**Kick-off: three-axis gimbal test rig for the attitude-sensor line**

Our automation team tests finished attitude sensors by turning them by hand on an angle block. This misses faults that show only in motion. We need a motor-driven three-axis gimbal in its own floor-standing frame, about ten a year, all for this line.

**Unit under test**
- Up to 0.3 kg and 64 x 48 x 55 mm high, with its centre of mass within 5 mm of its middle.
- It mounts by four M4 on a 36 mm square and two 4 mm dowels 40 mm apart.
- Operators change it many times a shift and must not have to rebalance anything. They may push the moving parts sideways with 50 N.
- It needs 24 V at 0.8 A and a CAN pair while it turns.

**Motion**
- Any attitude, with endless turning on all three axes.
- 300 deg/s about the upright axis, 250 deg/s about the middle one and 1500 deg/s about the innermost, each from rest in a quarter of a second.
- Angles read in steps of 0.05 deg or finer. Readings are taken at rest or at steady rate.
- The zero must be recoverable after service without a measuring room.
- Between jobs the rig checks itself with a reference sensor at its centre.

**Site**
- Footprint within 550 x 550 mm, height within 750 mm, mass under 12 kg so that one person can move it.
- The floor is up to 5 mm out of level.
- Dry indoor air up to 35 °C, one shift a day, with the fastest spins in bursts.
- The line cabinet supplies 24 V, 150 W. Its stop relay cuts that supply, and no axis may then fall hard.
- The cell's guard stays and is not part of this job.

This is a middle-priced tool: accuracy is worth paying for, appearance is not. Processes and suppliers are open.

## Design

**What the motion asks for**

The unit weighs little, so the rig mostly moves itself. I allow 3.7 kg turning about the upright axis at a mean radius of 100 mm, or 0.04 kg m². Reaching 300 deg/s (5.24 rad/s) in 0.25 s takes 0.04 x 5.24 / 0.25 = 0.84 N m. The frame inside the yoke should stay under 0.01 kg m² about the pitch axis. It needs 0.17 N m to start, and about 0.14 N m more when the yaw spin tries to pull it level (half of 0.01 x 5.2²), and 0.08 N m against the spinning table (0.0006 x 26 x 5.2). The table with a unit is about 0.7 kg at 30 mm, or 0.0006 kg m², which takes 0.07 N m. A unit 5 mm off centre adds 0.3 x 9.81 x 0.005 = 0.015 N m.

These torques are small only if every axis passes through the middle of the unit and the two inner links are balanced. That rule sets the layout: yaw, pitch and roll meet at one point, 426 mm above the floor. The table is a cradle whose bed lies 27.5 mm under the roll axis, half the height of the tallest unit.

**Holding the yoke at both ends**

A fork standing on the lower bearings alone would leave the top open for loading. Its two bearings sit 21 mm apart, centre to centre, and a 50 N push at the unit acts 224 mm above the upper one. That puts 50 x 224 / 21 = 530 N on the lower bearing, and any play between them grows about elevenfold at the unit. A third 6001 bearing under a top plate, 450 mm higher, takes 25 N of the push. I close the yoke and load from the side.

The top bearing floats 0.3 mm each way between a shoulder and a circlip. A hand on the top plate therefore cannot close the 1.25 mm air gap of the yaw encoder. Its housing has room round its screws, centres itself on the stub and is tightened last.

The yoke is two bows of 6 mm 6061 plate, 18 mm deep, joined at the pitch hubs by milled feet. A one-piece ring would save joints, but the finished inner frame and its hubs could not be put into it. At the yaw motor's 3 N m peak each hub, 117 mm out, gets 13 N. Over the full 204 mm of a bow that is 2.65 N m. Beside a 7 mm lightening hole the section is 11 x 6 mm (66 mm³), so the stress is about 40 MPa against a yield near 275. The plate is springy, though: 13 x 204³ / (3 x 69,000 x 324) gives 1.6 mm of bend in the limb, and twist in the bow's level part adds about as much. The unit lags the motor during a hard start. Readings are taken at rest or at steady rate, so the lag itself spoils none, but the yoke then swings at about 8 Hz (3.2 mm at 117 mm under 3 N m, with 0.04 kg m²), and the yaw encoder sits at the other end of this spring from the motor. The control has to be worked out for that and the settling tested before release; if it takes too long, the lower bow must be thicker.

**Direct drive on all three axes**

Small geared motors would be cheaper, but ordinary gearboxes have play of tenths of a degree, and I must resolve 0.05. Belts need tensioners and room beside the hubs. I use frameless torque motors with no gears or belt between rotor and shaft:

| Axis | Motor | Needed | Rated / peak |
|---|---|---|---|
| Yaw | 60 x 35 | 0.84 N m | 1.5 / 3 N m |
| Pitch | 70 x 18 | about 0.4 N m | 1.25 / 2.5 N m |
| Roll | 40 x 8 | 0.08 N m | 0.1 / 0.28 N m |

The yaw rating is 1.5 / (2π x 0.0215² x 0.035) = 15 kPa in the air gap, which is modest. The yaw motor hangs under the lower plate. The pitch motor is flat, so it fits a 90 mm hub outside the yoke's inner face. The roll motor sits at the inner frame's short end, 85 mm from the pitch axis, where its mass costs little inertia. The light slip ring and drive board go to the long end at 148 mm. A stainless weight, 32 mm across and 18 mm long, evens out the rest.

Yaw runs on two 6001 bearings and the top one. Pitch has a 6000 and a 6800 at the motor and a floating 6000 opposite. Roll has two 688. Wave washers take out the play in all but the top yaw bearing. The shafts are stainless 303, except the hollow roll shaft, which is 304 tube.

**Power through endless joints**

A looped cable would stop the axes after a few turns, so each joint has a capsule slip ring with 12 ways of 2 A. Drives in the cabinet would need nine ways for the pitch phases at 6 A and twelve more for roll at 7.5 A, which is too many. One drive board sits before each joint instead, and a single bus of 24 V, ground and CAN runs from board to board. Three ways per pole carry 6 A. The rings allow 300 rpm, which limits roll to 1800 deg/s.

The pitch and roll boards sit on printed trays. I estimate 77 °C at the pitch board's screws in a 40 °C room, so the trays are ASA and not PETG. At 35 °C that is still about 72 °C, enough to burn a hand that reaches in to change the unit, and the roll board, nearer that hand, carries almost the same current. Both boards and their screws need vented plastic covers; how much warmer the boards run under them has to be tested. The covers have still to be laid out together with the looms: all leads leave through the face to be covered, the pitch encoder's cable crosses in front of a board screw, and the roll board has only 1 mm beside it on two sides.

**A frame that carries a thin plate**

A welded frame needs a jig and machining afterwards. Slotted 20 x 20 profile needs a saw, a tap and bought brackets, which suits ten a year. The plates are 3 mm 5052 with four windows. The lower plate cannot span corner to corner: 25 N on each 58 mm diagonal, clamped at both ends over 622 mm, makes it sag 3.5 mm. Four short legs stand under it, 82 mm from the yaw axis, and all eight uprights have levelling feet. Each post also has a floor bracket, a piece of 100 x 50 x 5 aluminium angle notched round the foot's pad. It takes an M6 bolt chosen for the floor. Its two screws slide in the post's slot, so it reaches the floor however the feet are set.

**Making square axes without a jig borer**

Turned hubs, laser-cut bows and side plates, and a few milled pieces are all within an ordinary shop's reach. Castings would need tooling that ten sets a year do not repay. Loose bolt holes cannot set the axes square, so 28 dowels do, and two more centre the pitch slip ring. Yoke and inner frame are first built bare on ground bars. Their dowel holes are drilled and reamed together, and the pieces are numbered before any is anodised. The price is that these pieces belong to their set and do not interchange.

**Assembly and service**

The yaw unit is built into the lower plate, and the table and roll motor into the inner frame. The hubs go on that frame, then the bows close round it. The gimbal is lowered onto the yaw head before the rails and top plate go on. Motor and slip-ring leads get their plugs after threading. A 3 mm ground rod through reamed holes restores the zero of yaw; another position does it for pitch and roll together. Each slip ring is held by three screws, because it is the part that wears.

The reference sensor hangs in a brass can on the bed. A unit under test replaces the can on the same four screws. Two fixed brass bars balance the empty bed, so nothing is reset.

**Check against the brief**

- Footprint: met, 500 x 500 mm over the foot pads. Height: met, about 682 mm over the encoder board.
- Mass: met on estimate. A count with all weights and fasteners comes to about 9.9 kg. To be weighed.
- Unit size: met. A 64 x 55 mm section sweeps a 42 mm radius, and the looms are tied 10 mm or more outside that.
- Payload and mounting pattern: met, with 0.3 kg in the sums above, four M4 on a 36 mm square and two 4 mm dowel holes 40 mm apart. No rebalancing: met at the full 55 mm height; a lower unit needs a riser of half the difference, which is still to be drawn once the buyer gives the heights.
- Many changes a shift: missed. Each takes four screws and four screw terminals. The screws turn in stainless thread inserts, because threads in the bare aluminium bed would wear. The terminals still need a lead that stays in them and ends in a plug for the unit, made for frequent mating and held to the table so that the roll spin cannot throw it into the looms. For this the buyer must say which socket the unit has, and on which side; then the changes are to be tested. This lead and the covers of the pitch and roll boards are not in the model that follows, and it must not be released without them.
- Endless travel: met. Any attitude is reached, but control degrades where roll stands upright and lines up with yaw.
- Speeds: 378, 300 and 1800 deg/s by design, to be tested. Start times: met on rated torque before friction, with roll closest, while the windings stay below 70 °C; above that the drives fold back. Roll's drag has to be measured against the 0.02 N m left of its rating and against its peak, and the windings' heat in repeated starts at 35 °C.
- Angle steps: met with a 14-bit encoder chip on each axis, 360 / 16,384 = 0.022 deg. Absolute accuracy is to be tested.
- Self-check: met, though the can has to be refitted and plugged in each time. While a unit is on the bed, the sensor's loose lead needs a holder on the table; the model has none yet, and no unit may be spun without it. Zero: provided for; how closely the rod repeats is to be tested.
- Side push of 50 N: met only when bolted down. The yoke holds even at one hub (25 N on each bow end at 204 mm, about 77 MPa), but the free-standing rig misses this. It weighs 97 N, so a push above about 450 mm tips it (97 x 0.23 / 50). The brackets on the four posts therefore hold it to the floor, since the feet only stand there. At the top of the yoke, 630 mm up, the push leaves 50 x 0.63 - 97 x 0.23 = 9 N m, or 22 N shared by two floor bolts 420 mm from the far feet. The buyer must allow four holes in the floor, and moving the rig means undoing the bolts first.
- Supply to the unit: met, 0.9 A and CAN.
- 150 W: met for rated loads, about 4 A in all. The controller must share out the peaks within 6 A.
- Power cut: to be tested. There are no brakes. With 1.6 kg balanced to 1 mm and the worst unit, about 0.03 N m is left to swing the pitch axis. Falling half a turn gives it 2 x 0.03 = 0.06 J; if that proves hard, the drive boards must short the motor windings when the supply fails.
- Floor 5 mm out of level: met by the feet, which keep 12 of their 17 mm of thread in the uprights when screwed out that far.
- 35 °C: missed as long as a hand can touch the hot pitch and roll boards. The heat itself is to be tested, the pitch board first. Slip-ring life in shift work: to be tested.
- Cost: not costed. The motors and the trial build are the items to watch.

design.py (build123d, millimetres) builds the pieces and their assembly, and ends with product, the parts list, where each made piece names the folder of its shop programs. Its other words: bodies: what moves as one, the first standing still; joins: how the copies of a body hold; joints: a tree, each at 0 in the pose drawn; flexible: thin and springy; cables: drawn only; order: each copy with the way it comes from, and how far; show: about six seconds of the product at work; in_place: wound, tied or threaded where it sits; yearly: how many are made in a year; spec: the ratings, loads, sizes and flows of such a product; drives: what moves each axis; tools: tool points with their payload; tolerances: datums, sizes and fits that matter, by piece. Part 1 of 3:

FILE: design.py
"""Three-axis gimbal test rig: yaw yoke, pitch frame and roll table in a floor frame of slotted profile."""
import math

from build123d import *


# ---------------------------------------------------------------- pose and common sizes
YAW, PITCH, TABLE_TURN = -68, 40, 15
PLATE, BAR = 3, 6  # the two sheet thicknesses
EDGE, LEAD = 0.3, 0.5  # broken edge; lead-in of seats and spigots
SLIP, BOND, TIGHT = 0.02, 0.05, 0.006  # play of a pilot; glue line of a bonded seat; mean oversize of a k6 bearing seat
CLEAR = {2.5: 2.9, 3: 3.4, 4: 4.5, 5: 5.5, 6: 6.6}  # clearance holes
THREAD_PITCH = {2.5: 0.45, 3: 0.5, 4: 0.7, 5: 0.8, 6: 1}
SINK_D = 6.9  # countersink for ISO 10642 M3
B6001, B6000, B6800, B688 = (12, 28, 8), (10, 26, 8), (10, 19, 5), (8, 16, 5)  # ISO 15 bore, outside, width
WAVE, SMALL_WAVE = 1.4, 0.9  # working heights of the preload washers, which are over 3.1 and 1.8 high when free
MAGNET_D, MAGNET_H = 6, 2.5  # diametric encoder magnet
SENSE = 3  # magnet to the encoder board's underside
FLAT, SET_SCREW_L = 0.5, 10  # depth of a flat, and the set screw that bears on it
PIN_D, SMALL_PIN_D, PIN_L, PIN_HOLE = 3, 2, 10, 6  # ISO 8734 dowels of the yoke and of the inner frame; depth of a blind dowel hole
PIN_LEAD = {PIN_D: 0.5, SMALL_PIN_D: 0.35}
REAM, PIN_PRESS, PIN_PILOT = 0.2, 0.02, 0.5  # what a drill leaves for the reamer; undersize of the hole that holds a dowel, and of its pilot before the trial build
LAP_GAP = 0.5  # at the edges of a dowelled lap, so that only its face and dowels locate it
HOME_D, YAW_HOME, PITCH_HOME = 3, 24, 28  # a ground rod through these holes sets the zero of yaw, or of pitch and roll

# ---------------------------------------------------------------- frame
WIDTH, PROFILE = 480, 20
SLOT, SLOT_LIP, SLOT_WIDE, SLOT_DEEP, WEB, CORE, PROFILE_R = 6, 1.6, 12, 6, 1.5, 5, 1.5  # 20 series, slot 6
POST_L, LEG_L, POST_Z = 600, 120, 63
RAIL_L = WIDTH - 2 * PROFILE
POST_AT, LEG_AT = (WIDTH - PROFILE) / 2, 58
END_THREAD = 22  # M6 in the profile's core
LOW_Z, TOP_Z = POST_Z + LEG_L, POST_Z + POST_L  # undersides of the plates
MID_Z = (LOW_Z + TOP_Z) / 2 + PLATE  # where the three axes meet
BORDER, DIAGONAL, WINDOW_R, NOTCH_PLAY = 45, 58, 10, 0.5
BRACKET, BRACKET_W, BRACKET_T, BRACKET_WEB, BRACKET_HOLE = 22, 18, 3, 2, 12
PAD_D, PAD_RIM, PAD_H, BALL_D, HEX_AF, HEX_H, HEX_Z, STUD_L = 40, 5, 13, 9, 10, 6, 25, 55
FLOOR_LEG, FLOOR_H, FLOOR_T, FLOOR_W = 50, 100, 5, 68  # the floor brackets, of 100 x 50 x 5 angle
FLOOR_NOTCH, FLOOR_SCREWS, FLOOR_BOLT = (32, 60), (75, 92), (28, -40)  # room for the foot's pad; heights of the screws; place of the M6 floor bolt

# ---------------------------------------------------------------- yaw axis
HUB_D, HUB_PCD = 56, 74
HUB_FLANGE_D, HUB_FLANGE_T, HUB_SPIGOT = 88, 8, 2.5
HUB_LIP, HUB_LIP_D, BEARING_GAP, SPACER_D = 2, 24, 13, 16
HUB_Z = LOW_Z - HUB_FLANGE_T
HUB_H = HUB_LIP + 2 * B6001[2] + BEARING_GAP + WAVE
COVER_PCD, COVER_BORE = 42, 20
HEAD_D, HEAD_T, LUG_D = 62, 10, 36
HEAD_RECESS, HEAD_BORE = 3.5, 12
STUB_FLANGE_D, STUB_PCD, WIRE_BORE = 34, 26, 5  # flange and bore of the spindle and the trunnions
SPINDLE_FLANGE_T = 4
YAW_NUT_AF, YAW_NUT_H, YAW_NUT_PITCH = 18, 6, 1  # ISO 4035 M12 x 1
YAW_KEY, YAW_KEY_SHAFT, YAW_KEY_HUB = 4, 2.5, 1.8  # DIN 6885 A
MOTOR_60 = dict(od=60, stack=35, ends=4.5, gap_d=43, gap=0.6, bore=33, rim=1.8, slots=18, poles=20)
OVERHANG = 2  # a rotor's magnets beyond the stack
YAW_CASE_D, YAW_CASE_L, YAW_CASE_T, YAW_CASE_PCD, YAW_RELIEF_D = 72, 51, 5, 80, 58.5  # the motor's case, its flange and screws, and the bore round the upper windings
YAW_STACK_DROP = HUB_SPIGOT + 1 + MOTOR_60["ends"]  # from the housing's underside to the stack
YAW_HUB_TOP, YAW_COLLAR_D, YAW_STOP_D, YAW_NUT_ROOM = HUB_Z + HUB_LIP, 18, 37, (27, 7)  # the rotor's hub: its upper end, collar and shoulder, and the recess for the nut and its socket
YAW_ROTOR_DROP = HUB_LIP + YAW_STACK_DROP - OVERHANG  # from there to the rotor
YAW_HUB_L = YAW_ROTOR_DROP + MOTOR_60["stack"] + 2 * OVERHANG
YAW_NUT_Z = YAW_HUB_TOP - YAW_HUB_L + YAW_NUT_ROOM[1]  # the face that the nut bears on
DRIVE_Z = HUB_Z - YAW_CASE_L - BAR  # underside of the slip ring plate, which closes the case
YAW_LID_PCD, YAW_LEAD_AT, SPINDLE_WAY = 66, (25, 0), 13  # that plate's screws and openings
YAW_BOARD_X, PLATE_EAR, PLATE_R, PLATE_WINDOW = 62, 48, 5, 34  # the yaw drive board's place, and the ear that carries it
LARGE_WASHER = (12, 4.3, 1)  # ISO 7093 M4
TOP_BOSS_D, TOP_FLANGE_T, TOP_H, TOP_BORE, TOP_RELIEF = 36, 5, 19, 17, 1
TOP_STUB_D, TOP_STUB_T, TOP_SHOULDER, TOP_SEAT_L, TOP_TIP_D = 32, 6, 18, 6.5, 10
TOP_FLOAT, TOP_SHIFT = 0.3, 1  # the top bearing's float each way; extra room round its housing's screws, so that it centres on the stub
CIRCLIP_T, CIRCLIP_B, CIRCLIP_LUG, CIRCLIP_GAP, CIRCLIP_HOLE, GROOVE_D, GROOVE_W = 1.2, 2.9, 4.8, 5.4, 2, 29.4, 1.3  # DIN 472, 28 x 1.2
HOLDER_L, HOLDER_W, HOLDER_H, HOLDER_GAP, HOLDER_ANGLE = 18, 14, 10, 13, 45
WIRE_HOLE, WIRE_HOLE_AT, WIRE_DROP_AT = 12, 58, 298  # the encoder cable's ways through the plates, on the far diagonal
GROMMET_D, GROMMET_BORE, GROMMET_LIP = 16, 8, 2
CLIP, CLIP_H, CLIP_BORE, CLIP_LIFT, CLIPS_AT = 10, 5, 2.5, 2.5, (150, 240)  # stick-on clips under both plates
TIE_W, TIE_T, TIE_HEAD, RELIEF_Z = 2.5, 1, (3.6, 5, 4.7), 100  # cable ties; the one that holds the supply cable on a centre leg

# ---------------------------------------------------------------- yoke
HUB_IN = 108  # the pitch hubs' inner faces, and the bows' inner edges
BOW_DEEP, BOW_H, BOW_R, BOW_END = 18, 204, 81, 45.5
BOW_MID, BOW_NOTCH, LUG_HOLE = HUB_IN + BOW_DEEP / 2, 6, 11
LAP_HOLES = (56, 76)  # from the pitch axis
LAP_PINS, LUG_PIN = (50, 84), (8, 14)  # dowels: from the pitch axis; from the yaw axis and from the bow's outer edge
LIGHT_D, LIGHT_STRAIGHT, LIGHT_ANGLES = 7, (104, 122), (14, 28, 42, 56)
CARRIER_AT, CARRIER_BOLT = (60, 191), 9  # the pitch drive board's tray on the lower bow
HEAD_Z = MID_Z - BOW_H - HEAD_T
SPINDLE_Z, YAW_KEY_Z = DRIVE_Z + BAR - 1, (YAW_NUT_Z + YAW_HUB_TOP) / 2
SPINDLE_L = HEAD_Z + HEAD_RECESS - SPINDLE_Z
FOOT_T, FOOT_FIN, FOOT_W, FOOT_Y, FOOT_ROOT, FOOT_TIP, FOOT_R = 8, 16, 34, (31, 42, 48, 92), 13, 6, 6
FLANGE_D, FLANGE_T, FLANGE_PCD, FOOT_SPREAD = 90, 12, 76, 17
FLANGE_LIP, LIP_BORE = 1.6, 21
BRIDGE_D, BRIDGE_W, BRIDGE_H, BRIDGE_ANGLE, BRIDGE_SPREAD = 86, 30, 50, 42, 10.5
BRIDGE_T, BRIDGE_SPAN, BRIDGE_BORE = 5, 66, 12
FLUTE_W, FLUTE_DEEP, FLUTE_AT = 4, 0.6, 6
RING_16 = dict(flange=33, body=16, long=24, pcd=25, stub=5, reach=11, sleeve=7)  # capsule slip ring of yaw and pitch
RING_12 = dict(flange=28, body=12, long=18, pcd=22, stub=4, reach=7, sleeve=6)  # capsule slip ring of roll
RING_FLANGE_T, SLEEVE_L, BUSH_L, SQUEEZE = 2, 6, 10, 0.5  # silicone hose as drive sleeve and lead bush, drawn before it is squeezed
SLEEVE_SEAT = 7  # a drive sleeve stands on a shoulder this deep in its shaft
LIMB_TIE_AT, BEND_TIE_ANGLE = 106, 24.5  # the white ties on the lower bow's near limb and far corner
TAPE_T, TAPE_ANGLE, TAPE_L, TAPE_AT = 0.5, 16, 19, 64

# ---------------------------------------------------------------- pitch motor
MOTOR_70 = dict(od=70, stack=18, ends=5, gap_d=51, gap=0.6, bore=40, rim=2, slots=18, poles=20)
MOTOR_40 = dict(od=40, stack=8, ends=3.6, gap_d=25.5, gap=0.4, bore=17, rim=1.5, slots=12, poles=14)
CASE_D, CASE_L, CASE_FLOOR, CASE_RELIEF_D = 82, 43, 10, 68
STACK_Z = CASE_FLOOR + 1 + MOTOR_70["ends"]
FRONT_Z = FLANGE_LIP + WAVE  # the front bearing
LID_T, LID_SPIGOT, LID_BORE, LEAD_HOLE, LEAD_AT = 6, 3, 16, 6.5, (12, -28)
REAR_Z = CASE_L - LID_SPIGOT  # the rear bearing
ROTOR_HUB_Z = FRONT_Z + B6000[2]
COLLAR_D, ROTOR_STOP_D = 15, 44
KEY, KEY_L, KEY_SHAFT, KEY_HUB, KEY_Z = 3, 16, 1.8, 1.4, 25  # DIN 6885 A
RING_NUT_D, RING_NUT_H, RING_NUT_PITCH = 14, 2.5, 0.75  # M10 x 0.75
STUB_FLANGE_T, PILOT_D, PILOT_L = 5, 12, 4
CAP_D, CAP_H, CAP_WALL, CAP_SCREW, CAP_NOTCH = 48, 15, 2.4, 19, 5

# ---------------------------------------------------------------- inner frame
SIDE_IN, SHORT, LONG, BAR_H = 80, 85, 148, 16
SIDE_OUT = SIDE_IN + BAR
LOBE_R, TAPER_AT, TAPER_H, TAPER_END, SIDE_OVER = 35, 58, 16, 31, 1
PIN_AT = 5  # a dowel above and below each crossbar's screw
MOTOR_LOBE_R, END_LOBE_R, LOBE_BLEND = 24, 16, 6
TRAY, TRAY_T, TRAY_LAP, TRAY_SCREW, TRAY_BOSS_D, TRAY_BOSS_H = 52, 3, 26, 21, 8, 5
TRAY_CLEAR = BAR + 0.5  # beyond its lap a tray or gusset keeps inside the bars
TRAY_MID, VENT_L, VENT_STEP = 29, 22, 10  # the board's place and the slots over it
INSERT_D, INSERT_L = 4, 5  # heat-set insert M3
GUSSET, GUSSET_SLOT_AT, GUSSET_SLOT_L = 42, 17, 16  # the white plate over the short end's near corner
WEIGHT_D, WEIGHT_H, TRIM_AT, TRIM_ROD = 16, 8, 52, 20
BALANCE_D, BALANCE_L = 32, 18  # the weight that balances the inner frame about the pitch axis
INLINE, INLINE_END = (14, 28, 10), LONG - 2  # in-line plug and socket of the sensor cable, as one body
FUSE, FUSE_AT = (7.5, 14, 3), 48  # the payload's fuse, on the end crossbar
SIDE_TIE_AT, CROSS_TIES_AT = -70, (30, 60)  # cable ties through the near side plate and round the crossbars
TIE_BUNDLE, HARNESS = (5, 3), (5, 5)  # the room under such a tie, and for all three looms on the near side plate
LOBE_TIE_R, LOBE_TIE_ANGLE, CUP_TIE_Z, CUP_TIE_RISE = 26, 35, 15, 3.2  # holes for two ties round the lobe's lower rim; the tie round the roll motor

# ---------------------------------------------------------------- roll axis and table
CUP_D, CUP_L = 46, 23
CUP_FLOOR, CUP_RELIEF_D, CUP_PILOT_D, CUP_LIP_D = 5, 39, 18, 13
ROLL_STACK_Z = CUP_FLOOR + 1 + MOTOR_40["ends"]
CUP_LID_T, CUP_LID_SPIGOT, CUP_LID_BORE, CUP_LEAD_HOLE, CUP_LEAD_AT = 1.5, 1, 11, 5.5, (0, 16)
CUP_RECESS_D, CUP_RECESS = 38.5, 0.3  # in the lid, over the end windings
ROLL_SHAFT_D, ROLL_STOP_D, ROLL_BORE = 10, 19, 4
PAYLOAD = (64, 48, 55)  # the largest item under test: across the table, along the roll axis, and high
TABLE_DROP = PAYLOAD[2] / 2  # the bed lies so far under the roll axis that the payload's middle is where the three axes meet
TABLE_FROM, TABLE_TO, TABLE_W, TABLE_T, TABLE_R, TABLE_WINDOW = -35, 78, 48, 6, 3, 26
CHEEK_T, CHEEK_W, CHEEK_UP = 10, 28, 20
COUNTER_L, COUNTER_H, COUNTER_SCREW, COUNTER_THREAD = 36, 16, 8, 10  # the brass bar on each cheek, and its two screws
CAN_D, CAN_WALL, CAN_ROOF = 42, 2, 6
CAN_FLANGE_T, CAN_FLANGE_R, CAN_BLANK_D, CAN_PORT, CAN_PORT_Z = 4, 7, 64, 8, 16  # its foot, as milled and as turned; the port passes the sensor's plug
STANDOFF_M, STANDOFF_PITCH, STANDOFF_L, STANDOFF_STUD, STANDOFF_AF, STANDOFF_DEPTH = 3, 0.5, 15, 6, 5.5, 6  # the sensor board hangs from the can's roof
PAYLOAD_PITCH, PAYLOAD_PIN_D, PAYLOAD_PIN_AT = 36, 4, 20  # the payload's four M4 and two H7 dowel holes in the bed
BED_INSERT_D, BED_INSERT_L, BED_INSERT_DEEP = 4.9, 4, 0.5  # wire thread inserts in those four M4, and how far they lie under the bed's face
STRIP_AT, STRIP_PITCH, STRIP_POLES, STRIP_W, STRIP_H, STRIP_WEB = 47, 8, 4, 16.5, 13, 2.5

# ---------------------------------------------------------------- boards
PCB = 1.6
SMALL_BOARD, SMALL_HOLES, BOARD_R, BOARD_HOLE = (32, 20), 24, 3, 3.2  # encoder and sensor boards
DRIVE_BOARD, DRIVE_HOLES = 44, 37
SPACER_OD, SHORT_SPACER, LONG_SPACER = 6, 5, 6
SOCKETS = {"bus in": (-7, -15), "bus out": (7, -15), "motor": (16.5, 0), "encoder": (-7, 17.5), "sensor": (6, 17.5), "thermistor": (-18.4, 9.6)}
SENSOR_SOCKET = (0, 6)
POWER_PLUG_H, POWER_PITCH, SIGNAL_PLUG_H = 10, 3, 4.5  # Micro-Fit 3.0 and JST GH sockets
BASE_PLUG, BASE_PLUG_AT = (10, 12, 8), (187, -36)

PITCH_SHAFT_L = HUB_IN - SIDE_OUT + CASE_L + LID_T + LONG_SPACER - SENSE
TRUNNION_L = HUB_IN - SIDE_OUT + FLANGE_T + BRIDGE_H - BRIDGE_T
TOP_STUB_L = TOP_Z + PLATE + HOLDER_H - SENSE - MID_Z - BOW_H
TOP_SEAT = MID_Z + BOW_H + TOP_SHOULDER - TOP_Z  # the top bearing's underside, from the top plate's
TOP_LIP, GROOVE_Z = -TOP_SEAT - B6001[2] - TOP_FLOAT, TOP_SEAT - TOP_FLOAT - CIRCLIP_T
ROLL_TAIL = BAR + LONG_SPACER - SENSE  # the roll shaft behind its bearing
ROLL_NOSE = SHORT - BAR + TABLE_FROM  # from the motor crossbar to the table
HOLLOW_L = LONG - SMALL_WAVE - TABLE_TO
CAN_H = TABLE_DROP + PCB + STANDOFF_L + CAN_ROOF  # the face that carries the sensor lies on the roll axis

UP, DOWN = (Align.CENTER, Align.CENTER, Align.MIN), (Align.CENTER, Align.CENTER, Align.MAX)
FLIP = Rot(180, 0, 0)


# ================================================================ sketches and features
def polar(radius, *angles):
    return [(radius * math.cos(math.radians(a)), radius * math.sin(math.radians(a))) for a in angles]


def half_section(*corners):
    """The half section of a turned piece. A corner is (diameter, z), or (diameter, z, chamfer)."""
    plain, points = [Vector(c[0] / 2, c[1]) for c in corners], []
    for k, (corner, here) in enumerate(zip(corners, plain)):
        beside = (plain[k - 1], plain[(k + 1) % len(plain)])
        points += [here + (p - here).normalized() * corner[2] for p in beside] if len(corner) > 2 else [here]
    with BuildSketch(Plane.XZ) as section:
        with BuildLine():
            Polyline(*points, close=True)
        make_face()
    return section.sketch


def outline(points):
    with BuildSketch() as sketch:
        with BuildLine():
            Polyline(*points, close=True)
        make_face()
    return sketch.sketch


def drilled_depth(d, depth):
    """A tap drill goes three pitches past the thread."""
    return depth + 3 * THREAD_PITCH[d]


def tapped_hole(d, depth):
    """The room of a blind thread, from z = 0 down, with the tap drill's run-out and point."""
    core, floor = d - THREAD_PITCH[d], drilled_depth(d, depth)
    with BuildPart() as hole:
        revolve(half_section((0, 0), (d, 0), (d, -depth), (core, -depth), (core, -floor), (0, -floor - 0.3 * core)), Axis.Z)
    return hole.part


def pin_hole(d, depth=PIN_HOLE):
    """The room of a blind reamed hole, from z = 0 down, with the drill's run-out and point."""
    core, floor = round(d - REAM, 1), depth + LEAD
    with BuildPart() as hole:
        revolve(half_section((0, 0), (d, 0), (d, -depth), (core, -depth), (core, -floor), (0, -floor - 0.3 * core)), Axis.Z)
    return hole.part


def facing(at, way):
    """A place whose z points out of a face."""
    return Plane(at, z_dir=way).location


BLIND_3, BLIND_4 = 7, 7.5  # depths of blind M3 and M4 threads
BRIDGE_THREAD = 9.5
FOOT_HOLES = polar(FLANGE_PCD / 2, 90 - FOOT_SPREAD, 90, 90 + FOOT_SPREAD)
HUB_FOOT_HOLES = FOOT_HOLES + [(-x, -y) for x, y in FOOT_HOLES]
FOOT_PINS = polar(FLANGE_PCD / 2, 90 - FOOT_SPREAD / 2, 90 + FOOT_SPREAD / 2)
HUB_FOOT_PINS = FOOT_PINS + [(-x, -y) for x, y in FOOT_PINS]
BRIDGE_HOLES = polar(FLANGE_PCD / 2, -BRIDGE_SPREAD, BRIDGE_SPREAD, 180 - BRIDGE_SPREAD, 180 + BRIDGE_SPREAD)
BRIDGE_PINS, FLANGE_PINS = (polar(FLANGE_PCD / 2, a, a + 180) for a in (0, BRIDGE_ANGLE))  # a dowel under each of the bridge's feet holds the slip ring on the pitch axis
FLANGE_HOLES = HUB_FOOT_HOLES + polar(FLANGE_PCD / 2, 0, 180, *(a + b + c for a in (BRIDGE_ANGLE, -BRIDGE_ANGLE) for b in (0, 180) for c in (-BRIDGE_SPREAD, BRIDGE_SPREAD)))
HUB_HOLES = polar(HUB_PCD / 2, 45, 135, 225, 315)
YAW_CASE_HOLES, YAW_LID_HOLES = polar(YAW_CASE_PCD / 2, 0, 90, 180, 270), polar(YAW_LID_PCD / 2, 45, 135, 225, 315)
COVER_HOLES, COVER_WAYS = polar(COVER_PCD / 2, 0, 120, 240), polar(YAW_HOME, 90, 210, 330)
STUB_HOLES = polar(STUB_PCD / 2, 0, 90, 180, 270)
LID_HOLES = polar(FLANGE_PCD / 2, 45, 135, 225, 315)
HOLDER_HOLES = polar(SMALL_HOLES / 2, HOLDER_ANGLE, HOLDER_ANGLE + 180)
ALONG_X, ALONG_Y = polar(SMALL_HOLES / 2, 0, 180), polar(SMALL_HOLES / 2, 90, 270)
CAP_HOLES = polar(CAP_SCREW, 60, 240)
RING_16_HOLES, RING_12_HOLES = (polar(ring["pcd"] / 2, 0, 120, 240) for ring in (RING_16, RING_12))
BOARD_HOLES = polar(DRIVE_HOLES / math.sqrt(2), 45, 135, 225, 315)
STRIP_HOLES = [(x, STRIP_AT) for x in (-STRIP_PITCH, STRIP_PITCH)]
CORNERS = [(1, -1), (1, 1), (-1, 1), (-1, -1)]
PAYLOAD_HOLES, PAYLOAD_PINS = [(x * PAYLOAD_PITCH / 2, y * PAYLOAD_PITCH / 2) for x, y in CORNERS], polar(PAYLOAD_PIN_AT, 90, 270)
SIDE_TIES = [(BAR / 2 - SHORT, 0), (LONG - BAR / 2, 0)]
SIDE_PINS = [(x, y) for x, _ in SIDE_TIES for y in (-PIN_AT, PIN_AT)]
SIDE_TOPS = (TRAY_SCREW - SHORT, LONG - TRAY_SCREW)
CROSS_TOP = SIDE_OUT - TRAY_SCREW
LOBE_TIE_ANGLES = (270 - LOBE_TIE_ANGLE, 270 + LOBE_TIE_ANGLE)
TIE_HOLES = polar(LOBE_TIE_R, *LOBE_TIE_ANGLES) + [(SIDE_TIE_AT, 0)]
GUSSET_HOLES = [(BAR / 2, TRAY_SCREW), (TRAY_SCREW, BAR / 2)]


# ================================================================ frame
def profile_section():
    half, web = PROFILE / 2, WEB / math.sqrt(2)
    lip, floor = half - SLOT_LIP, half - SLOT_DEEP
    side = [(half, SLOT / 2), (lip, SLOT / 2), (lip, SLOT_WIDE / 2), (SLOT_WIDE / 2 + web, SLOT_WIDE / 2), (floor, floor - web)]
    slot = outline(side + [(x, -y) for x, y in reversed(side)])
    with BuildSketch() as section:
        RectangleRounded(PROFILE, PROFILE, PROFILE_R)
        with PolarLocations(0, 4):
            add(slot, mode=Mode.SUBTRACT)
        Circle(CORE / 2, mode=Mode.SUBTRACT)
    return section.sketch


def upright(length):
    with BuildPart() as piece:
        extrude(profile_section(), length)
        Cylinder(3, END_THREAD, align=UP, mode=Mode.SUBTRACT)
        with Locations((0, 0, length)):
            Cylinder(3, END_THREAD, align=DOWN, mode=Mode.SUBTRACT)
    return piece.part


def make_post():
    return upright(POST_L)


def make_centre_leg():
    return upright(LEG_L)


def make_floor_bracket():
    """Stands on the floor beside a post's levelling foot; x points away from the post's face."""
    corner = (Align.MIN, Align.MAX, Align.MIN)
    with BuildPart() as bracket:
        with Locations((0, PROFILE / 2, 0)):
            Box(FLOOR_LEG, FLOOR_W, FLOOR_H, align=corner)
            Box(FLOOR_LEG, *FLOOR_NOTCH, align=corner, mode=Mode.SUBTRACT)
        with Locations((FLOOR_T, PROFILE / 2, FLOOR_T)):
            Box(FLOOR_LEG, FLOOR_W, FLOOR_H, align=corner, mode=Mode.SUBTRACT)
        with Locations(*[facing((0, 0, z), (1, 0, 0)) for z in FLOOR_SCREWS]):
            Hole(CLEAR[4] / 2)
        with Locations(FLOOR_BOLT):
            Hole(CLEAR[6] / 2)
    return bracket.part


def make_top_rail():
    with BuildPart() as rail:
        extrude(profile_section(), RAIL_L)
    return rail.part


def plate_blank(hub_hole):
    """A square with four windows, which leave a border and two diagonals."""
    base, apex = WIDTH / 2 - BORDER, DIAGONAL / math.sqrt(2)
    with BuildSketch() as window:
        add(outline([(0, apex), (base - apex, base), (apex - base, base)]))
        fillet(window.vertices(), WINDOW_R)
    with BuildSketch() as blank:
        RectangleRounded(WIDTH, WIDTH, PROFILE_R)
        with PolarLocations(0, 4):
            add(window.sketch, mode=Mode.SUBTRACT)
        with Locations(*HUB_HOLES):
            Circle(hub_hole / 2, mode=Mode.SUBTRACT)
    return blank.sketch


def make_top_plate():
    with BuildPart() as plate:
        extrude(plate_blank(CLEAR[4] + TOP_SHIFT), PLATE)
        with BuildSketch():
            Circle(HOLDER_GAP / 2)
            with GridLocations(2 * POST_AT, 2 * POST_AT, 2, 2):
                Circle(CLEAR[6] / 2)
            with Locations(*HOLDER_HOLES):
                Circle((CLEAR[3] + TOP_SHIFT) / 2)
            with Locations(*polar(WIRE_HOLE_AT, 135)):
                Circle(WIRE_HOLE / 2)
        extrude(amount=PLATE, mode=Mode.SUBTRACT)
    return plate.part


def make_lower_plate():
    bolt, notch = RAIL_L / 2 - BRACKET_HOLE, 2 * (PROFILE + NOTCH_PLAY)
    with BuildPart() as plate:
        with BuildSketch() as notched:
            add(plate_blank(CLEAR[4]))
            with GridLocations(WIDTH, WIDTH, 2, 2):
                Rectangle(notch, notch, mode=Mode.SUBTRACT)
            fillet(notched.face().outer_wire().vertices(), PROFILE_R + NOTCH_PLAY)
        extrude(amount=PLATE)
        with BuildSketch():
            Circle(HUB_D / 2 + 0.2)
            with Locations(*polar(WIRE_DROP_AT, 135)):
                Circle(WIRE_HOLE / 2)
            with GridLocations(2 * LEG_AT, 2 * LEG_AT, 2, 2):
                Circle(CLEAR[6] / 2)
            for spacing in ((2 * bolt, 2 * POST_AT), (2 * POST_AT, 2 * bolt)):
                with GridLocations(*spacing, 2, 2):
                    Circle(CLEAR[4] / 2)
        extrude(amount=PLATE, mode=Mode.SUBTRACT)
    return plate.part


# ================================================================ yaw axis
def make_yaw_housing():
    seat, pilot = B6001[1], YAW_RELIEF_D - SLIP
    with BuildPart() as housing:
        revolve(half_section((HUB_LIP_D, -HUB_SPIGOT), (pilot, -HUB_SPIGOT, LEAD), (pilot, 0), (HUB_FLANGE_D, 0, LEAD), (HUB_FLANGE_D, HUB_FLANGE_T, LEAD), (HUB_D, HUB_FLANGE_T),
                             (HUB_D, HUB_H, LEAD), (seat, HUB_H, LEAD), (seat, HUB_LIP), (HUB_LIP_D, HUB_LIP)), Axis.Z)
        with Locations(*HUB_HOLES, *YAW_CASE_HOLES):
            Cylinder(2, HUB_FLANGE_T, align=UP, mode=Mode.SUBTRACT)
        with Locations(*[(x, y, HUB_H) for x, y in COVER_HOLES]):
            add(tapped_hole(3, BLIND_3), mode=Mode.SUBTRACT)
        with Locations((0, YAW_HOME, HUB_H)):
            add(pin_hole(HOME_D), mode=Mode.SUBTRACT)
    return housing.part


def make_yaw_cover():
    with BuildPart() as cover:
        with BuildSketch():
            Circle(HUB_D / 2)
            Circle(COVER_BORE / 2, mode=Mode.SUBTRACT)
            with Locations(*COVER_WAYS):  # the zeroing rod passes, whichever way the cover lies
                Circle(HOME_D / 2 + 0.5, mode=Mode.SUBTRACT)
        extrude(amount=PLATE)
        with Locations(*[(x, y, PLATE) for x, y in COVER_HOLES]):
            CounterSinkHole(CLEAR[3] / 2, SINK_D / 2, counter_sink_angle=90)
    return cover.part


def make_bearing_spacer():
    bore = B6001[0] + 0.1
    with BuildPart() as spacer:
        revolve(half_section((bore, 0), (SPACER_D, 0, EDGE), (SPACER_D, BEARING_GAP, EDGE), (bore, BEARING_GAP, EDGE)), Axis.Z)
    return spacer.part


def make_yaw_motor_case():
    """Hangs on the housing's spigot and holds the stator, which drives the spindle with no gears or belt between."""
    stator = MOTOR_60["od"] + BOND
    with BuildPart() as case:
        revolve(half_section((YAW_RELIEF_D, 0, LEAD), (HUB_FLANGE_D, 0, LEAD), (HUB_FLANGE_D, -YAW_CASE_T, LEAD), (YAW_CASE_D, -YAW_CASE_T), (YAW_CASE_D, -YAW_CASE_L, EDGE),
                             (stator, -YAW_CASE_L, EDGE), (stator, -YAW_STACK_DROP), (YAW_RELIEF_D, -YAW_STACK_DROP)), Axis.Z)
        with Locations(*YAW_CASE_HOLES):
            Hole(CLEAR[4] / 2)
        with Locations(*[facing((x, y, -YAW_CASE_L), (0, 0, -1)) for x, y in YAW_LID_HOLES]):
            add(tapped_hole(3, BLIND_3), mode=Mode.SUBTRACT)
    return case.part


def make_yaw_rotor_hub():
    """Its collar slides onto the spindle first, and so keeps the magnets off the stator on the way in."""
    bore, seat, room = B6001[0] + SLIP, MOTOR_60["bore"] - BOND, YAW_NUT_ROOM[0]
    stop, floor = YAW_ROTOR_DROP - 2, YAW_HUB_L - YAW_NUT_ROOM[1]
    with BuildPart() as hub:
        revolve(half_section((bore, 0, EDGE), (YAW_COLLAR_D, 0), (YAW_COLLAR_D, stop), (YAW_STOP_D, stop, EDGE), (YAW_STOP_D, YAW_ROTOR_DROP), (seat, YAW_ROTOR_DROP), (seat, YAW_HUB_L, LEAD),
                             (room, YAW_HUB_L, EDGE), (room, floor), (bore, floor)), Axis.Z)
        Box(B6001[0] / 2 + YAW_KEY_HUB, YAW_KEY, floor, align=(Align.MIN, Align.CENTER, Align.MIN), mode=Mode.SUBTRACT)
    return hub.part


def make_yaw_spindle():
    """One nut clamps the keyed rotor hub, the spacer and both bearings against its shoulder."""
    seat, shoulder, flange = B6001[0], HUB_Z + HUB_H - WAVE - SPINDLE_Z, SPINDLE_L - SPINDLE_FLANGE_T
    pilot, sleeve = STUB_FLANGE_D - SLIP, RING_16["sleeve"]
    with BuildPart() as spindle:
        revolve(half_section((WIRE_BORE, SLEEVE_SEAT), (sleeve, SLEEVE_SEAT), (sleeve, 0, EDGE), (seat, 0, 0.7), (seat, shoulder), (SPACER_D, shoulder),
                             (SPACER_D, flange), (pilot, flange, EDGE), (pilot, SPINDLE_L, LEAD), (WIRE_BORE, SPINDLE_L, LEAD)), Axis.Z)
        with Locations(*[facing((x, y, flange), (0, 0, -1)) for x, y in STUB_HOLES]):
            CounterSinkHole(CLEAR[3] / 2, SINK_D / 2, SPINDLE_FLANGE_T + 1, 90)
        with BuildSketch(Plane.YZ.offset(seat / 2 - YAW_KEY_SHAFT)):
            with Locations((0, YAW_KEY_Z - SPINDLE_Z)):
                SlotOverall(KEY_L, YAW_KEY, 90)
        extrude(amount=YAW_KEY, mode=Mode.SUBTRACT)
    return spindle.part


def make_yaw_head():
    top = HEAD_T + BOW_DEEP
    with BuildPart() as head:
        revolve(half_section((HEAD_BORE, HEAD_RECESS, LEAD), (STUB_FLANGE_D, HEAD_RECESS), (STUB_FLANGE_D, 0, LEAD), (HEAD_D, 0, LEAD), (HEAD_D, HEAD_T, LEAD),
                             (LUG_D, HEAD_T), (LUG_D, top, LEAD), (HEAD_BORE, top)), Axis.Z)
        with Locations((0, BAR / 2 - HEAD_D / 2, HEAD_T)):  # leaves the lug that the lower bow laps on
            Box(HEAD_D, HEAD_D, BOW_DEEP, align=UP, mode=Mode.SUBTRACT)
        with Locations(*[facing((x, 0, HEAD_T + BOW_DEEP / 2), (0, 1, 0)) for x in (-LUG_HOLE, LUG_HOLE)]):
            Cylinder(2, LUG_D, align=UP, mode=Mode.SUBTRACT)
        with Locations(*[facing((s * LUG_PIN[0], 0, HEAD_T + LUG_PIN[1]), (0, 1, 0)) for s in (-1, 1)]):
            Cylinder(PIN_D / 2, LUG_D, align=UP, mode=Mode.SUBTRACT)
        with Locations((0, YAW_HOME)):
            Hole(HOME_D / 2)
        with Locations(*[facing((x, y, HEAD_RECESS), (0, 0, -1)) for x, y in STUB_HOLES]):
            add(tapped_hole(3, BLIND_4), mode=Mode.SUBTRACT)
    return head.part


def make_slip_ring_plate():
    """Closes the yaw motor's case, and carries the yaw slip ring and drive board."""
    with BuildPart() as plate:
        with BuildSketch() as plan:
            Circle(YAW_CASE_D / 2)
            Rectangle(YAW_BOARD_X + PLATE_EAR / 2, PLATE_EAR, align=(Align.MIN, Align.CENTER))
            fillet(plan.vertices().filter_by(lambda v: abs(v.Y) > 1), PLATE_R)
            Circle(SPINDLE_WAY / 2, mode=Mode.SUBTRACT)
            with Locations((YAW_BOARD_X, 0)):
                Circle(PLATE_WINDOW / 2, mode=Mode.SUBTRACT)
        extrude(amount=BAR)
        with Locations(*YAW_LID_HOLES):
            Hole(CLEAR[3] / 2)
        with Locations(YAW_LEAD_AT):
            Hole(LEAD_HOLE / 2)
        with Locations(*RING_16_HOLES, *[(YAW_BOARD_X + x, y) for x, y in BOARD_HOLES]):
            Hole(1.5)
    return plate.part


def make_top_housing():
    """Its shoulder and circlip keep the top plate, and so the encoder's air gap, within TOP_FLOAT of the stub."""
    seat, relief, groove_top = B6001[1], TOP_RELIEF - TOP_LIP, GROOVE_Z + GROOVE_W
    with BuildPart() as housing:
        revolve(half_section((TOP_BORE, 0), (HUB_FLANGE_D, 0, LEAD), (HUB_FLANGE_D, -TOP_FLANGE_T, LEAD), (TOP_BOSS_D, -TOP_FLANGE_T), (TOP_BOSS_D, -TOP_H, LEAD),
                             (seat, -TOP_H, LEAD), (seat, GROOVE_Z), (GROOVE_D, GROOVE_Z), (GROOVE_D, groove_top), (seat, groove_top), (seat, -TOP_LIP),
                             (HUB_LIP_D, -TOP_LIP), (HUB_LIP_D, relief), (TOP_BORE, relief)), Axis.Z)
        with Locations(*HUB_HOLES):
            Cylinder(2, TOP_FLANGE_T, align=DOWN, mode=Mode.SUBTRACT)
        with Locations(*HOLDER_HOLES):
            Cylinder(1.5, TOP_LIP, align=DOWN, mode=Mode.SUBTRACT)
    return housing.part


def make_top_stub():
    seat, seat_end, pocket = B6001[0], TOP_SHOULDER + TOP_SEAT_L, MAGNET_D + 2 * BOND
    with BuildPart() as stub:
        revolve(half_section((0, -BOW_DEEP), (TOP_STUB_D, -BOW_DEEP, LEAD), (TOP_STUB_D, TOP_STUB_T, LEAD), (SPACER_D, TOP_STUB_T), (SPACER_D, TOP_SHOULDER),
                             (seat, TOP_SHOULDER), (seat, seat_end, LEAD), (TOP_TIP_D, seat_end), (TOP_TIP_D, TOP_STUB_L, LEAD), (pocket, TOP_STUB_L),
                             (pocket, TOP_STUB_L - MAGNET_H), (0, TOP_STUB_L - MAGNET_H)), Axis.Z)
        with Locations((0, BAR / 2 - TOP_STUB_D / 2, 0)):  # leaves the lug that the upper bow laps on
            Box(TOP_STUB_D, TOP_STUB_D, BOW_DEEP, align=DOWN, mode=Mode.SUBTRACT)
        with Locations(*[facing((x, 0, -BOW_DEEP / 2), (0, 1, 0)) for x in (-LUG_HOLE, LUG_HOLE)]):
            Cylinder(2, TOP_STUB_D, align=UP, mode=Mode.SUBTRACT)
        with Locations(*[facing((s * LUG_PIN[0], 0, -LUG_PIN[1]), (0, 1, 0)) for s in (-1, 1)]):
            Cylinder(PIN_D / 2, TOP_STUB_D, align=UP, mode=Mode.SUBTRACT)
    return stub.part


def make_encoder_holder():
    with BuildPart() as holder:
        with BuildSketch():
            with Locations(((HOLDER_GAP + HOLDER_L) / 2, 0)):
                RectangleRounded(HOLDER_L, HOLDER_W, 1.5)
            with Locations((SMALL_HOLES / 2, 0)):
                Circle(CLEAR[3] / 2, mode=Mode.SUBTRACT)
        extrude(amount=HOLDER_H)
    return holder.part


# ================================================================ yoke
BOW_BEND = (HUB_IN + BOW_DEEP - BOW_R, BOW_H - BOW_R)  # centre of a bow's corner
BOW_LIGHT = [(BOW_MID, y) for y in LIGHT_STRAIGHT] + [(BOW_BEND[0] + x, BOW_BEND[1] + y) for x, y in polar(BOW_R - BOW_DEEP / 2, *LIGHT_ANGLES)]
BOW_LAP = [(s * BOW_MID, y) for s in (-1, 1) for y in LAP_HOLES] + [(s * LUG_HOLE, BOW_H - BOW_DEEP / 2) for s in (-1, 1)]
BOW_LAP_PINS, BOW_LUG_PINS = [(s * BOW_MID, y) for s in (-1, 1) for y in LAP_PINS], [(s * LUG_PIN[0], BOW_H - LUG_PIN[1]) for s in (-1, 1)]
BOW_BOLTS = [(s * (CARRIER_AT[0] + k * CARRIER_BOLT), CARRIER_AT[1]) for s in (-1, 1) for k in (-1, 1)]


def make_yoke_bow():
    with BuildPart() as bow:
        with BuildSketch():
            RectangleRounded(2 * (HUB_IN + BOW_DEEP), 2 * BOW_H, BOW_R)
            RectangleRounded(2 * HUB_IN, 2 * (BOW_H - BOW_DEEP), BOW_R - BOW_DEEP, mode=Mode.SUBTRACT)
            with Locations((0, BOW_END)):
                Rectangle(WIDTH, WIDTH, align=(Align.CENTER, Align.MAX), mode=Mode.SUBTRACT)
            with Locations((0, BOW_H)):  # the cable's way out of the spindle
                Circle(BOW_NOTCH, mode=Mode.SUBTRACT)
            Rectangle(2 * (HUB_IN + LAP_GAP), 2 * (FOOT_Y[-1] + LAP_GAP), mode=Mode.SUBTRACT)  # the cut edges stand clear of the feet
            with Locations((0, BOW_H)):  # and of the yaw head and the top stub
                Rectangle(HEAD_D + 2 * LAP_GAP, 2 * LAP_GAP, mode=Mode.SUBTRACT)
            with Locations(*[(s * x, y) for s in (-1, 1) for x, y in BOW_LIGHT]):
                Circle(LIGHT_D / 2, mode=Mode.SUBTRACT)
        extrude(amount=BAR)
        with Locations(*BOW_LAP):
            Hole(CLEAR[4] / 2)
        with Locations(*BOW_LAP_PINS, *BOW_LUG_PINS):
            Hole((PIN_D - PIN_PRESS) / 2)
        with Locations(*BOW_BOLTS):
            Hole(CLEAR[3] / 2)
    return bow.part


def foot_outline():
    low, wide, root, tip = FOOT_Y
    with BuildSketch() as foot:
        add(outline([(-FOOT_W / 2, low), (FOOT_W / 2, low), (FOOT_W / 2, wide), (BAR / 2, root), (BAR / 2, tip), (-FOOT_TIP, tip), (-FOOT_ROOT, root), (-FOOT_W / 2, wide)]))
        fillet([v for v in foot.vertices() if abs(v.Y - root) < 0.01], FOOT_R)
        fillet([v for v in foot.vertices() if v.Y < wide + 0.01], 2)
    return foot.sketch


def fin_outline():
    with BuildSketch() as fin:
        add(foot_outline())
        Circle(FLANGE_D / 2 + LAP_GAP, mode=Mode.SUBTRACT)
        with Locations((-BAR / 2, 0)):
            Rectangle(FOOT_W, 2 * FOOT_Y[-1], align=(Align.MIN, Align.MIN), mode=Mode.SUBTRACT)
    return fin.sketch


def make_bow_foot():
    """A pad on the hub's inner face, and a fin that stands clear of the hub's rim and laps the bow."""
    with BuildPart() as foot:
        extrude(foot_outline(), -FOOT_T, dir=(0, 0, 1))
        extrude(fin_outline(), FOOT_FIN, dir=(0, 0, 1))
        with Locations(*FOOT_HOLES):
            Hole(CLEAR[4] / 2)
        with Locations(*FOOT_PINS):
            Hole(PIN_D / 2)
        for d, heights in ((4, LAP_HOLES), (PIN_D, LAP_PINS)):
            with Locations(*[facing((-BAR / 2, y, BOW_DEEP / 2), (-1, 0, 0)) for y in heights]):
                Cylinder(d / 2, FOOT_W, align=UP, mode=Mode.SUBTRACT)
    return foot.part


def make_pitch_flange():
    seat, floor = B6000[1], FLANGE_T - FLANGE_LIP
    with BuildPart() as flange:
        revolve(half_section((seat, 0, LEAD), (FLANGE_D, 0, LEAD), (FLANGE_D, FLANGE_T, LEAD), (LIP_BORE, FLANGE_T), (LIP_BORE, floor), (seat, floor)), Axis.Z)
        with Locations(*FLANGE_HOLES):  # the bridge's second set of holes is spare
            Hole(CLEAR[4] / 2)
        with Locations(*FLANGE_PINS):
            Hole((PIN_D - PIN_PRESS) / 2)
        with Locations(*[facing((x, y, 0), (0, 0, -1)) for x, y in HUB_FOOT_PINS]):
            add(pin_hole(PIN_D - PIN_PRESS), mode=Mode.SUBTRACT)
        with Locations((-PITCH_HOME, 0)):
            Hole(HOME_D / 2)
    return flange.part


def bridge_outline():
    with BuildSketch() as plan:
        Circle(BRIDGE_D / 2)
        Rectangle(2 * BRIDGE_D, BRIDGE_W, mode=Mode.INTERSECT)
    return plan.sketch


def make_slip_ring_bridge():
    with BuildPart() as bridge:
        extrude(bridge_outline(), BRIDGE_H)
        Box(BRIDGE_SPAN, BRIDGE_W, BRIDGE_H - BRIDGE_T, align=UP, mode=Mode.SUBTRACT)
        with Locations((0, -FLUTE_AT, BRIDGE_H), (0, FLUTE_AT, BRIDGE_H)):
            Box(BRIDGE_D, FLUTE_W, FLUTE_DEEP, align=DOWN, mode=Mode.SUBTRACT)
        Hole(BRIDGE_BORE / 2)
        with Locations(*RING_16_HOLES):
            Hole(1.5)
        with Locations(*[facing((x, y, 0), (0, 0, -1)) for x, y in BRIDGE_HOLES]):
            add(tapped_hole(4, BRIDGE_THREAD), mode=Mode.SUBTRACT)
        with Locations(*[facing((x, y, 0), (0, 0, -1)) for x, y in BRIDGE_PINS]):
            add(pin_hole(PIN_D), mode=Mode.SUBTRACT)
    return bridge.part


def make_trunnion():
    seat, shoulder, pilot = B6000[0] + TIGHT, HUB_IN - SIDE_OUT + FLANGE_T - FLANGE_LIP - WAVE - B6000[2], PILOT_D - SLIP
    seat_end, tube, sleeve, floor = shoulder + B6000[2] + 1, B6000[0] - 0.4, RING_16["sleeve"], TRUNNION_L - SLEEVE_SEAT
    with BuildPart() as trunnion:
        revolve(half_section((WIRE_BORE, -PILOT_L, LEAD), (pilot, -PILOT_L, LEAD), (pilot, 0), (STUB_FLANGE_D, 0, EDGE), (STUB_FLANGE_D, STUB_FLANGE_T, EDGE),
                             (COLLAR_D, STUB_FLANGE_T), (COLLAR_D, shoulder), (seat, shoulder), (seat, seat_end), (tube, seat_end + 1),
                             (tube, TRUNNION_L, EDGE), (sleeve, TRUNNION_L, EDGE), (sleeve, floor), (WIRE_BORE, floor)), Axis.Z)
        with Locations(*STUB_HOLES):
            Hole(1.5)
    return trunnion.part


# ================================================================ pitch motor
def make_pitch_housing():
    seat, stator = B6000[1], MOTOR_70["od"] + BOND
    with BuildPart() as housing:
        revolve(half_section((LIP_BORE, 0), (FLANGE_D, 0, LEAD), (FLANGE_D, FLANGE_T, LEAD), (CASE_D, FLANGE_T), (CASE_D, CASE_L, EDGE), (stator, CASE_L, EDGE),
                             (stator, STACK_Z), (CASE_RELIEF_D, STACK_Z), (CASE_RELIEF_D, CASE_FLOOR), (seat, CASE_FLOOR, LEAD), (seat, FLANGE_LIP), (LIP_BORE, FLANGE_LIP)), Axis.Z)
        with Locations(*[facing((x, y, 0), (0, 0, -1)) for x, y in HUB_FOOT_HOLES]):
            add(tapped_hole(4, BLIND_4), mode=Mode.SUBTRACT)
        with Locations(*[facing((x, y, 0), (0, 0, -1)) for x, y in HUB_FOOT_PINS]):
            add(pin_hole(PIN_D - PIN_PRESS), mode=Mode.SUBTRACT)
        with Locations(*[(x, y, CASE_L) for x, y in LID_HOLES]):
            add(tapped_hole(3, BLIND_3), mode=Mode.SUBTRACT)
    return housing.part


def make_pitch_cover():
    seat, pilot, floor = B6800[1], MOTOR_70["od"] + BOND - SLIP, B6800[2] - LID_SPIGOT
    with BuildPart() as cover:
        revolve(half_section((seat, -LID_SPIGOT, LEAD), (pilot, -LID_SPIGOT, LEAD), (pilot, 0), (CASE_D, 0, EDGE), (CASE_D, LID_T, LEAD),
                             (LID_BORE, LID_T), (LID_BORE, floor), (seat, floor)), Axis.Z)
        with Locations(*LID_HOLES):
            Hole(CLEAR[3] / 2)
        with Locations(*ALONG_X, *CAP_HOLES):
            Hole(1.5)
        with Locations(LEAD_AT):
            Hole(LEAD_HOLE / 2)
    return cover.part


def make_pitch_shaft():
    seat, pilot, shoulder, pocket = B6000[0], PILOT_D - SLIP, HUB_IN - SIDE_OUT + FRONT_Z, MAGNET_D + 2 * BOND
    with BuildPart() as shaft:
        revolve(half_section((0, -PILOT_L), (pilot, -PILOT_L, LEAD), (pilot, 0), (STUB_FLANGE_D, 0, EDGE), (STUB_FLANGE_D, STUB_FLANGE_T, EDGE),
                             (COLLAR_D, STUB_FLANGE_T), (COLLAR_D, shoulder), (seat, shoulder), (seat, PITCH_SHAFT_L, LEAD), (pocket, PITCH_SHAFT_L),
                             (pocket, PITCH_SHAFT_L - MAGNET_H), (0, PITCH_SHAFT_L - MAGNET_H)), Axis.Z)
        with Locations(*STUB_HOLES):
            Hole(1.5)
        with BuildSketch(Plane.YZ.offset(seat / 2 - KEY_SHAFT)):
            with Locations((0, HUB_IN - SIDE_OUT + KEY_Z)):
                SlotOverall(KEY_L, KEY, 90)
        extrude(amount=KEY, mode=Mode.SUBTRACT)
    return shaft.part


def make_rotor_hub():
    bore, seat, long = B6000[0] + SLIP, MOTOR_70["bore"] - BOND, REAR_Z - ROTOR_HUB_Z
    stop = STACK_Z - OVERHANG - ROTOR_HUB_Z
    end = stop + MOTOR_70["stack"] + 2 * OVERHANG
    with BuildPart() as hub:
        revolve(half_section((bore, 0, EDGE), (COLLAR_D, 0), (COLLAR_D, 1), (ROTOR_STOP_D, 1, EDGE), (ROTOR_STOP_D, stop), (seat, stop), (seat, end, LEAD),
                             (COLLAR_D, end), (COLLAR_D, long), (bore, long, EDGE)), Axis.Z)
        Box(B6000[0] / 2 + KEY_HUB, KEY, long, align=(Align.MIN, Align.CENTER, Align.MIN), mode=Mode.SUBTRACT)
    return hub.part


def make_encoder_cap():
    with BuildPart() as cap:
        Cylinder(CAP_D / 2, CAP_H, align=UP)
        chamfer(cap.edges().sort_by(Axis.Z)[-1], 1)
        with BuildSketch():
            Circle(CAP_D / 2 - CAP_WALL)
            with Locations(*CAP_HOLES):
                Circle(TRAY_BOSS_D / 2 + 1, mode=Mode.SUBTRACT)
        extrude(amount=CAP_H - CAP_WALL, mode=Mode.SUBTRACT)
        with Locations(*CAP_HOLES):
            Hole(CLEAR[3] / 2)
        with Locations((0, CAP_WALL - CAP_D / 2, 0)):  # the encoder cable's way
            Box(CAP_NOTCH, 2 * CAP_WALL, CAP_H - CAP_WALL, align=UP, mode=Mode.SUBTRACT)
    return cap.part


# ================================================================ inner frame
def make_side_plate():
    upper = [(-SHORT - SIDE_OVER, BAR_H / 2), (-TAPER_AT, BAR_H / 2), (-TAPER_END, TAPER_H), (TAPER_END, TAPER_H), (TAPER_AT, BAR_H / 2), (LONG + SIDE_OVER, BAR_H / 2)]
    with BuildPart() as plate:
        with BuildSketch():
            add(outline([(x, -y) for x, y in upper] + upper[::-1]))
            Circle(LOBE_R)
        extrude(amount=BAR)
        with Locations((0, 0, BAR)):
            Hole(PILOT_D / 2)
        with Locations(*STUB_HOLES, *SIDE_TIES, *TIE_HOLES):
            Hole(CLEAR[3] / 2)
        with Locations(*SIDE_PINS):
            Hole(SMALL_PIN_D / 2)
        with Locations((-PITCH_HOME, 0)):
            Hole(HOME_D / 2)
        with Locations(*[facing((x, BAR_H / 2, BAR / 2), (0, 1, 0)) for x in SIDE_TOPS]):
            add(tapped_hole(3, BLIND_3), mode=Mode.SUBTRACT)
    return plate.part

def crossbar(lobe, bore, holes, hole_d):
    with BuildPart() as bar:
        with BuildSketch() as blank:
            Rectangle(2 * SIDE_IN, BAR_H)
            Circle(lobe)
            fillet([v for v in blank.vertices() if abs(v.X) < lobe and abs(v.Y) > 1], LOBE_BLEND)
        extrude(amount=BAR)
        Hole(bore / 2)
        with Locations(*holes):
            Hole(hole_d / 2)
        with Locations(*[facing((s * SIDE_IN, 0, BAR / 2), (s, 0, 0)) for s in (-1, 1)], facing((CROSS_TOP, BAR_H / 2, BAR / 2), (0, 1, 0))):
            add(tapped_hole(3, BLIND_3), mode=Mode.SUBTRACT)
        with Locations(*[facing((s * SIDE_IN, y, BAR / 2), (s, 0, 0)) for s in (-1, 1) for y in (-PIN_AT, PIN_AT)]):
            add(pin_hole(SMALL_PIN_D - PIN_PRESS), mode=Mode.SUBTRACT)
    return bar.part


def make_motor_crossbar():
    with BuildPart() as bar:
        add(crossbar(MOTOR_LOBE_R, CUP_PILOT_D, ALONG_X + ALONG_Y, CLEAR[3]))
        with Locations((-TRIM_AT, 0), (TRIM_AT, 0)):
            Hole(2)
    return bar.part


def make_end_crossbar():
    return crossbar(END_LOBE_R, B688[1], RING_12_HOLES, 3)


def make_corner_tray():
    """Stiffens a corner of the inner frame and carries a drive board under it."""
    bosses = [(TRAY_MID + x, TRAY_MID + y) for x, y in BOARD_HOLES]
    with BuildPart() as tray:
        with BuildSketch() as plan:
            add(outline([(0, 0), (TRAY_LAP, 0), (TRAY_LAP, TRAY_CLEAR), (TRAY, TRAY_CLEAR), (TRAY, TRAY), (TRAY_CLEAR, TRAY), (TRAY_CLEAR, TRAY_LAP), (0, TRAY_LAP)]))
            fillet([v for v in plan.vertices() if max(v.X, v.Y) > TRAY - 1 or v.X + v.Y < 1], 3)
            with Locations(*GUSSET_HOLES):
                Circle(CLEAR[3] / 2, mode=Mode.SUBTRACT)
            with Locations((TRAY_MID, TRAY_MID)):
                with GridLocations(1, VENT_STEP, 1, 3):
                    SlotOverall(VENT_L, CLEAR[3], mode=Mode.SUBTRACT)
        extrude(amount=TRAY_T)
        with Locations(*bosses):
            Cylinder(TRAY_BOSS_D / 2 - 0.1, TRAY_BOSS_H, align=DOWN)
        with Locations(*[(x, y, -TRAY_BOSS_H) for x, y in bosses]):
            Cylinder(INSERT_D / 2, INSERT_L + 1, align=UP, mode=Mode.SUBTRACT)
    return tray.part


def make_corner_gusset():
    with BuildPart() as gusset:
        with BuildSketch() as plan:
            add(outline([(0, 0), (TRAY_LAP, 0), (TRAY_LAP, TRAY_CLEAR), (GUSSET, TRAY_CLEAR), (TRAY_CLEAR, GUSSET), (0, GUSSET)]))
            fillet([v for v in plan.vertices() if abs(v.X - TRAY_LAP) > 1], 2)
            with Locations(*GUSSET_HOLES):
                Circle(CLEAR[3] / 2, mode=Mode.SUBTRACT)
            with Locations((GUSSET_SLOT_AT, GUSSET_SLOT_AT)):
                SlotOverall(GUSSET_SLOT_L, CLEAR[3], -45, mode=Mode.SUBTRACT)
        extrude(amount=TRAY_T)
    return gusset.part


def make_trim_weight():
    with BuildPart() as weight:
        revolve(half_section((4, 0), (WEIGHT_D, 0, LEAD), (WEIGHT_D, WEIGHT_H, LEAD), (4, WEIGHT_H)), Axis.Z)
    return weight.part


def make_balance_weight():
    with BuildPart() as weight:
        revolve(half_section((CLEAR[4], 0), (BALANCE_D, 0, LEAD), (BALANCE_D, BALANCE_L, LEAD), (CLEAR[4], BALANCE_L)), Axis.Z)
    return weight.part


# ================================================================ roll axis and table
def make_roll_housing():
    seat, stator, pilot = B688[1], MOTOR_40["od"] + BOND, CUP_PILOT_D - SLIP
    with BuildPart() as cup:
        revolve(half_section((CUP_LIP_D, -PILOT_L), (pilot, -PILOT_L, LEAD), (pilot, 0), (CUP_D, 0, LEAD), (CUP_D, CUP_L, EDGE), (stator, CUP_L, EDGE),
                             (stator, ROLL_STACK_Z), (CUP_RELIEF_D, ROLL_STACK_Z), (CUP_RELIEF_D, CUP_FLOOR), (seat, CUP_FLOOR, EDGE), (seat, 0), (CUP_LIP_D, 0)), Axis.Z)
        with Locations(*ALONG_X, *ALONG_Y):
            Hole(1.5)
    return cup.part


def make_roll_lid():
    pilot, floor = MOTOR_40["od"], CUP_RECESS - CUP_LID_SPIGOT
    with BuildPart() as lid:
        revolve(half_section((CUP_LID_BORE, floor), (CUP_RECESS_D, floor), (CUP_RECESS_D, -CUP_LID_SPIGOT), (pilot, -CUP_LID_SPIGOT, EDGE),
                             (pilot, 0), (CUP_D, 0), (CUP_D, CUP_LID_T, EDGE), (CUP_LID_BORE, CUP_LID_T)), Axis.Z)
        with Locations(CUP_LEAD_AT):
            Hole(CUP_LEAD_HOLE / 2)
    return lid.part


def make_roll_shaft():
    """Its tail slides through the bearing first, and so keeps the magnets off the stator on the way in."""
    seat, rotor, nose, pocket = B688[0] + TIGHT, MOTOR_40["bore"] - BOND, B688[0] - SLIP, MAGNET_D + 2 * BOND
    stop = ROLL_STACK_Z - OVERHANG
    rotor_end, end = stop + MOTOR_40["stack"] + 2 * OVERHANG, ROLL_NOSE + CHEEK_T
    with BuildPart() as shaft:
        revolve(half_section((0, MAGNET_H - ROLL_TAIL), (pocket, MAGNET_H - ROLL_TAIL), (pocket, -ROLL_TAIL), (nose, -ROLL_TAIL, EDGE), (nose, -LEAD), (seat, 0), (seat, B688[2]),
                             (ROLL_SHAFT_D, B688[2]), (ROLL_SHAFT_D, CUP_FLOOR + 1), (ROLL_STOP_D, CUP_FLOOR + 1), (ROLL_STOP_D, stop), (rotor, stop), (rotor, rotor_end, LEAD),
                             (ROLL_SHAFT_D, rotor_end), (ROLL_SHAFT_D, ROLL_NOSE), (nose, ROLL_NOSE), (nose, end, LEAD), (0, end)), Axis.Z)
        with Locations((B688[0] - FLAT, 0, end)):
            Box(B688[0], B688[0], CHEEK_T - 2, align=DOWN, mode=Mode.SUBTRACT)
    return shaft.part


def make_hollow_shaft():
    """Bonded in the table: it turns only the slip ring, and a set screw would dent it."""
    seat, nose, shoulder = B688[0] + TIGHT, B688[0] - SLIP, HOLLOW_L - B688[2]
    sleeve, floor = RING_12["sleeve"], HOLLOW_L - SLEEVE_SEAT
    with BuildPart() as shaft:
        revolve(half_section((ROLL_BORE, -CHEEK_T, EDGE), (nose, -CHEEK_T, EDGE), (nose, 0), (ROLL_SHAFT_D, 0), (ROLL_SHAFT_D, shoulder), (seat, shoulder),
                             (seat, HOLLOW_L, EDGE), (sleeve, HOLLOW_L, EDGE), (sleeve, floor), (ROLL_BORE, floor)), Axis.Z)
    return shaft.part


CHEEKS = (TABLE_FROM + CHEEK_T / 2, TABLE_TO - CHEEK_T / 2)
TABLE_BACK = -TABLE_DROP - TABLE_T
TABLE_THREADS = {BED_INSERT_D: PAYLOAD_HOLES, 2.5: STRIP_HOLES}
COUNTER_HOLES = polar(COUNTER_SCREW, 0, 180)
CHEEK_HOLES = [(x, y) for y in CHEEKS for x, _ in COUNTER_HOLES]


def table_outline():
    with BuildSketch() as plan:
        with Locations((0, (TABLE_FROM + TABLE_TO) / 2)):
            RectangleRounded(TABLE_W, TABLE_TO - TABLE_FROM, TABLE_R)
    return plan.sketch


def cheek_outline(at):
    with BuildSketch() as plan:
        with Locations((0, at)):
            Rectangle(CHEEK_W, CHEEK_T)
    return plan.sketch
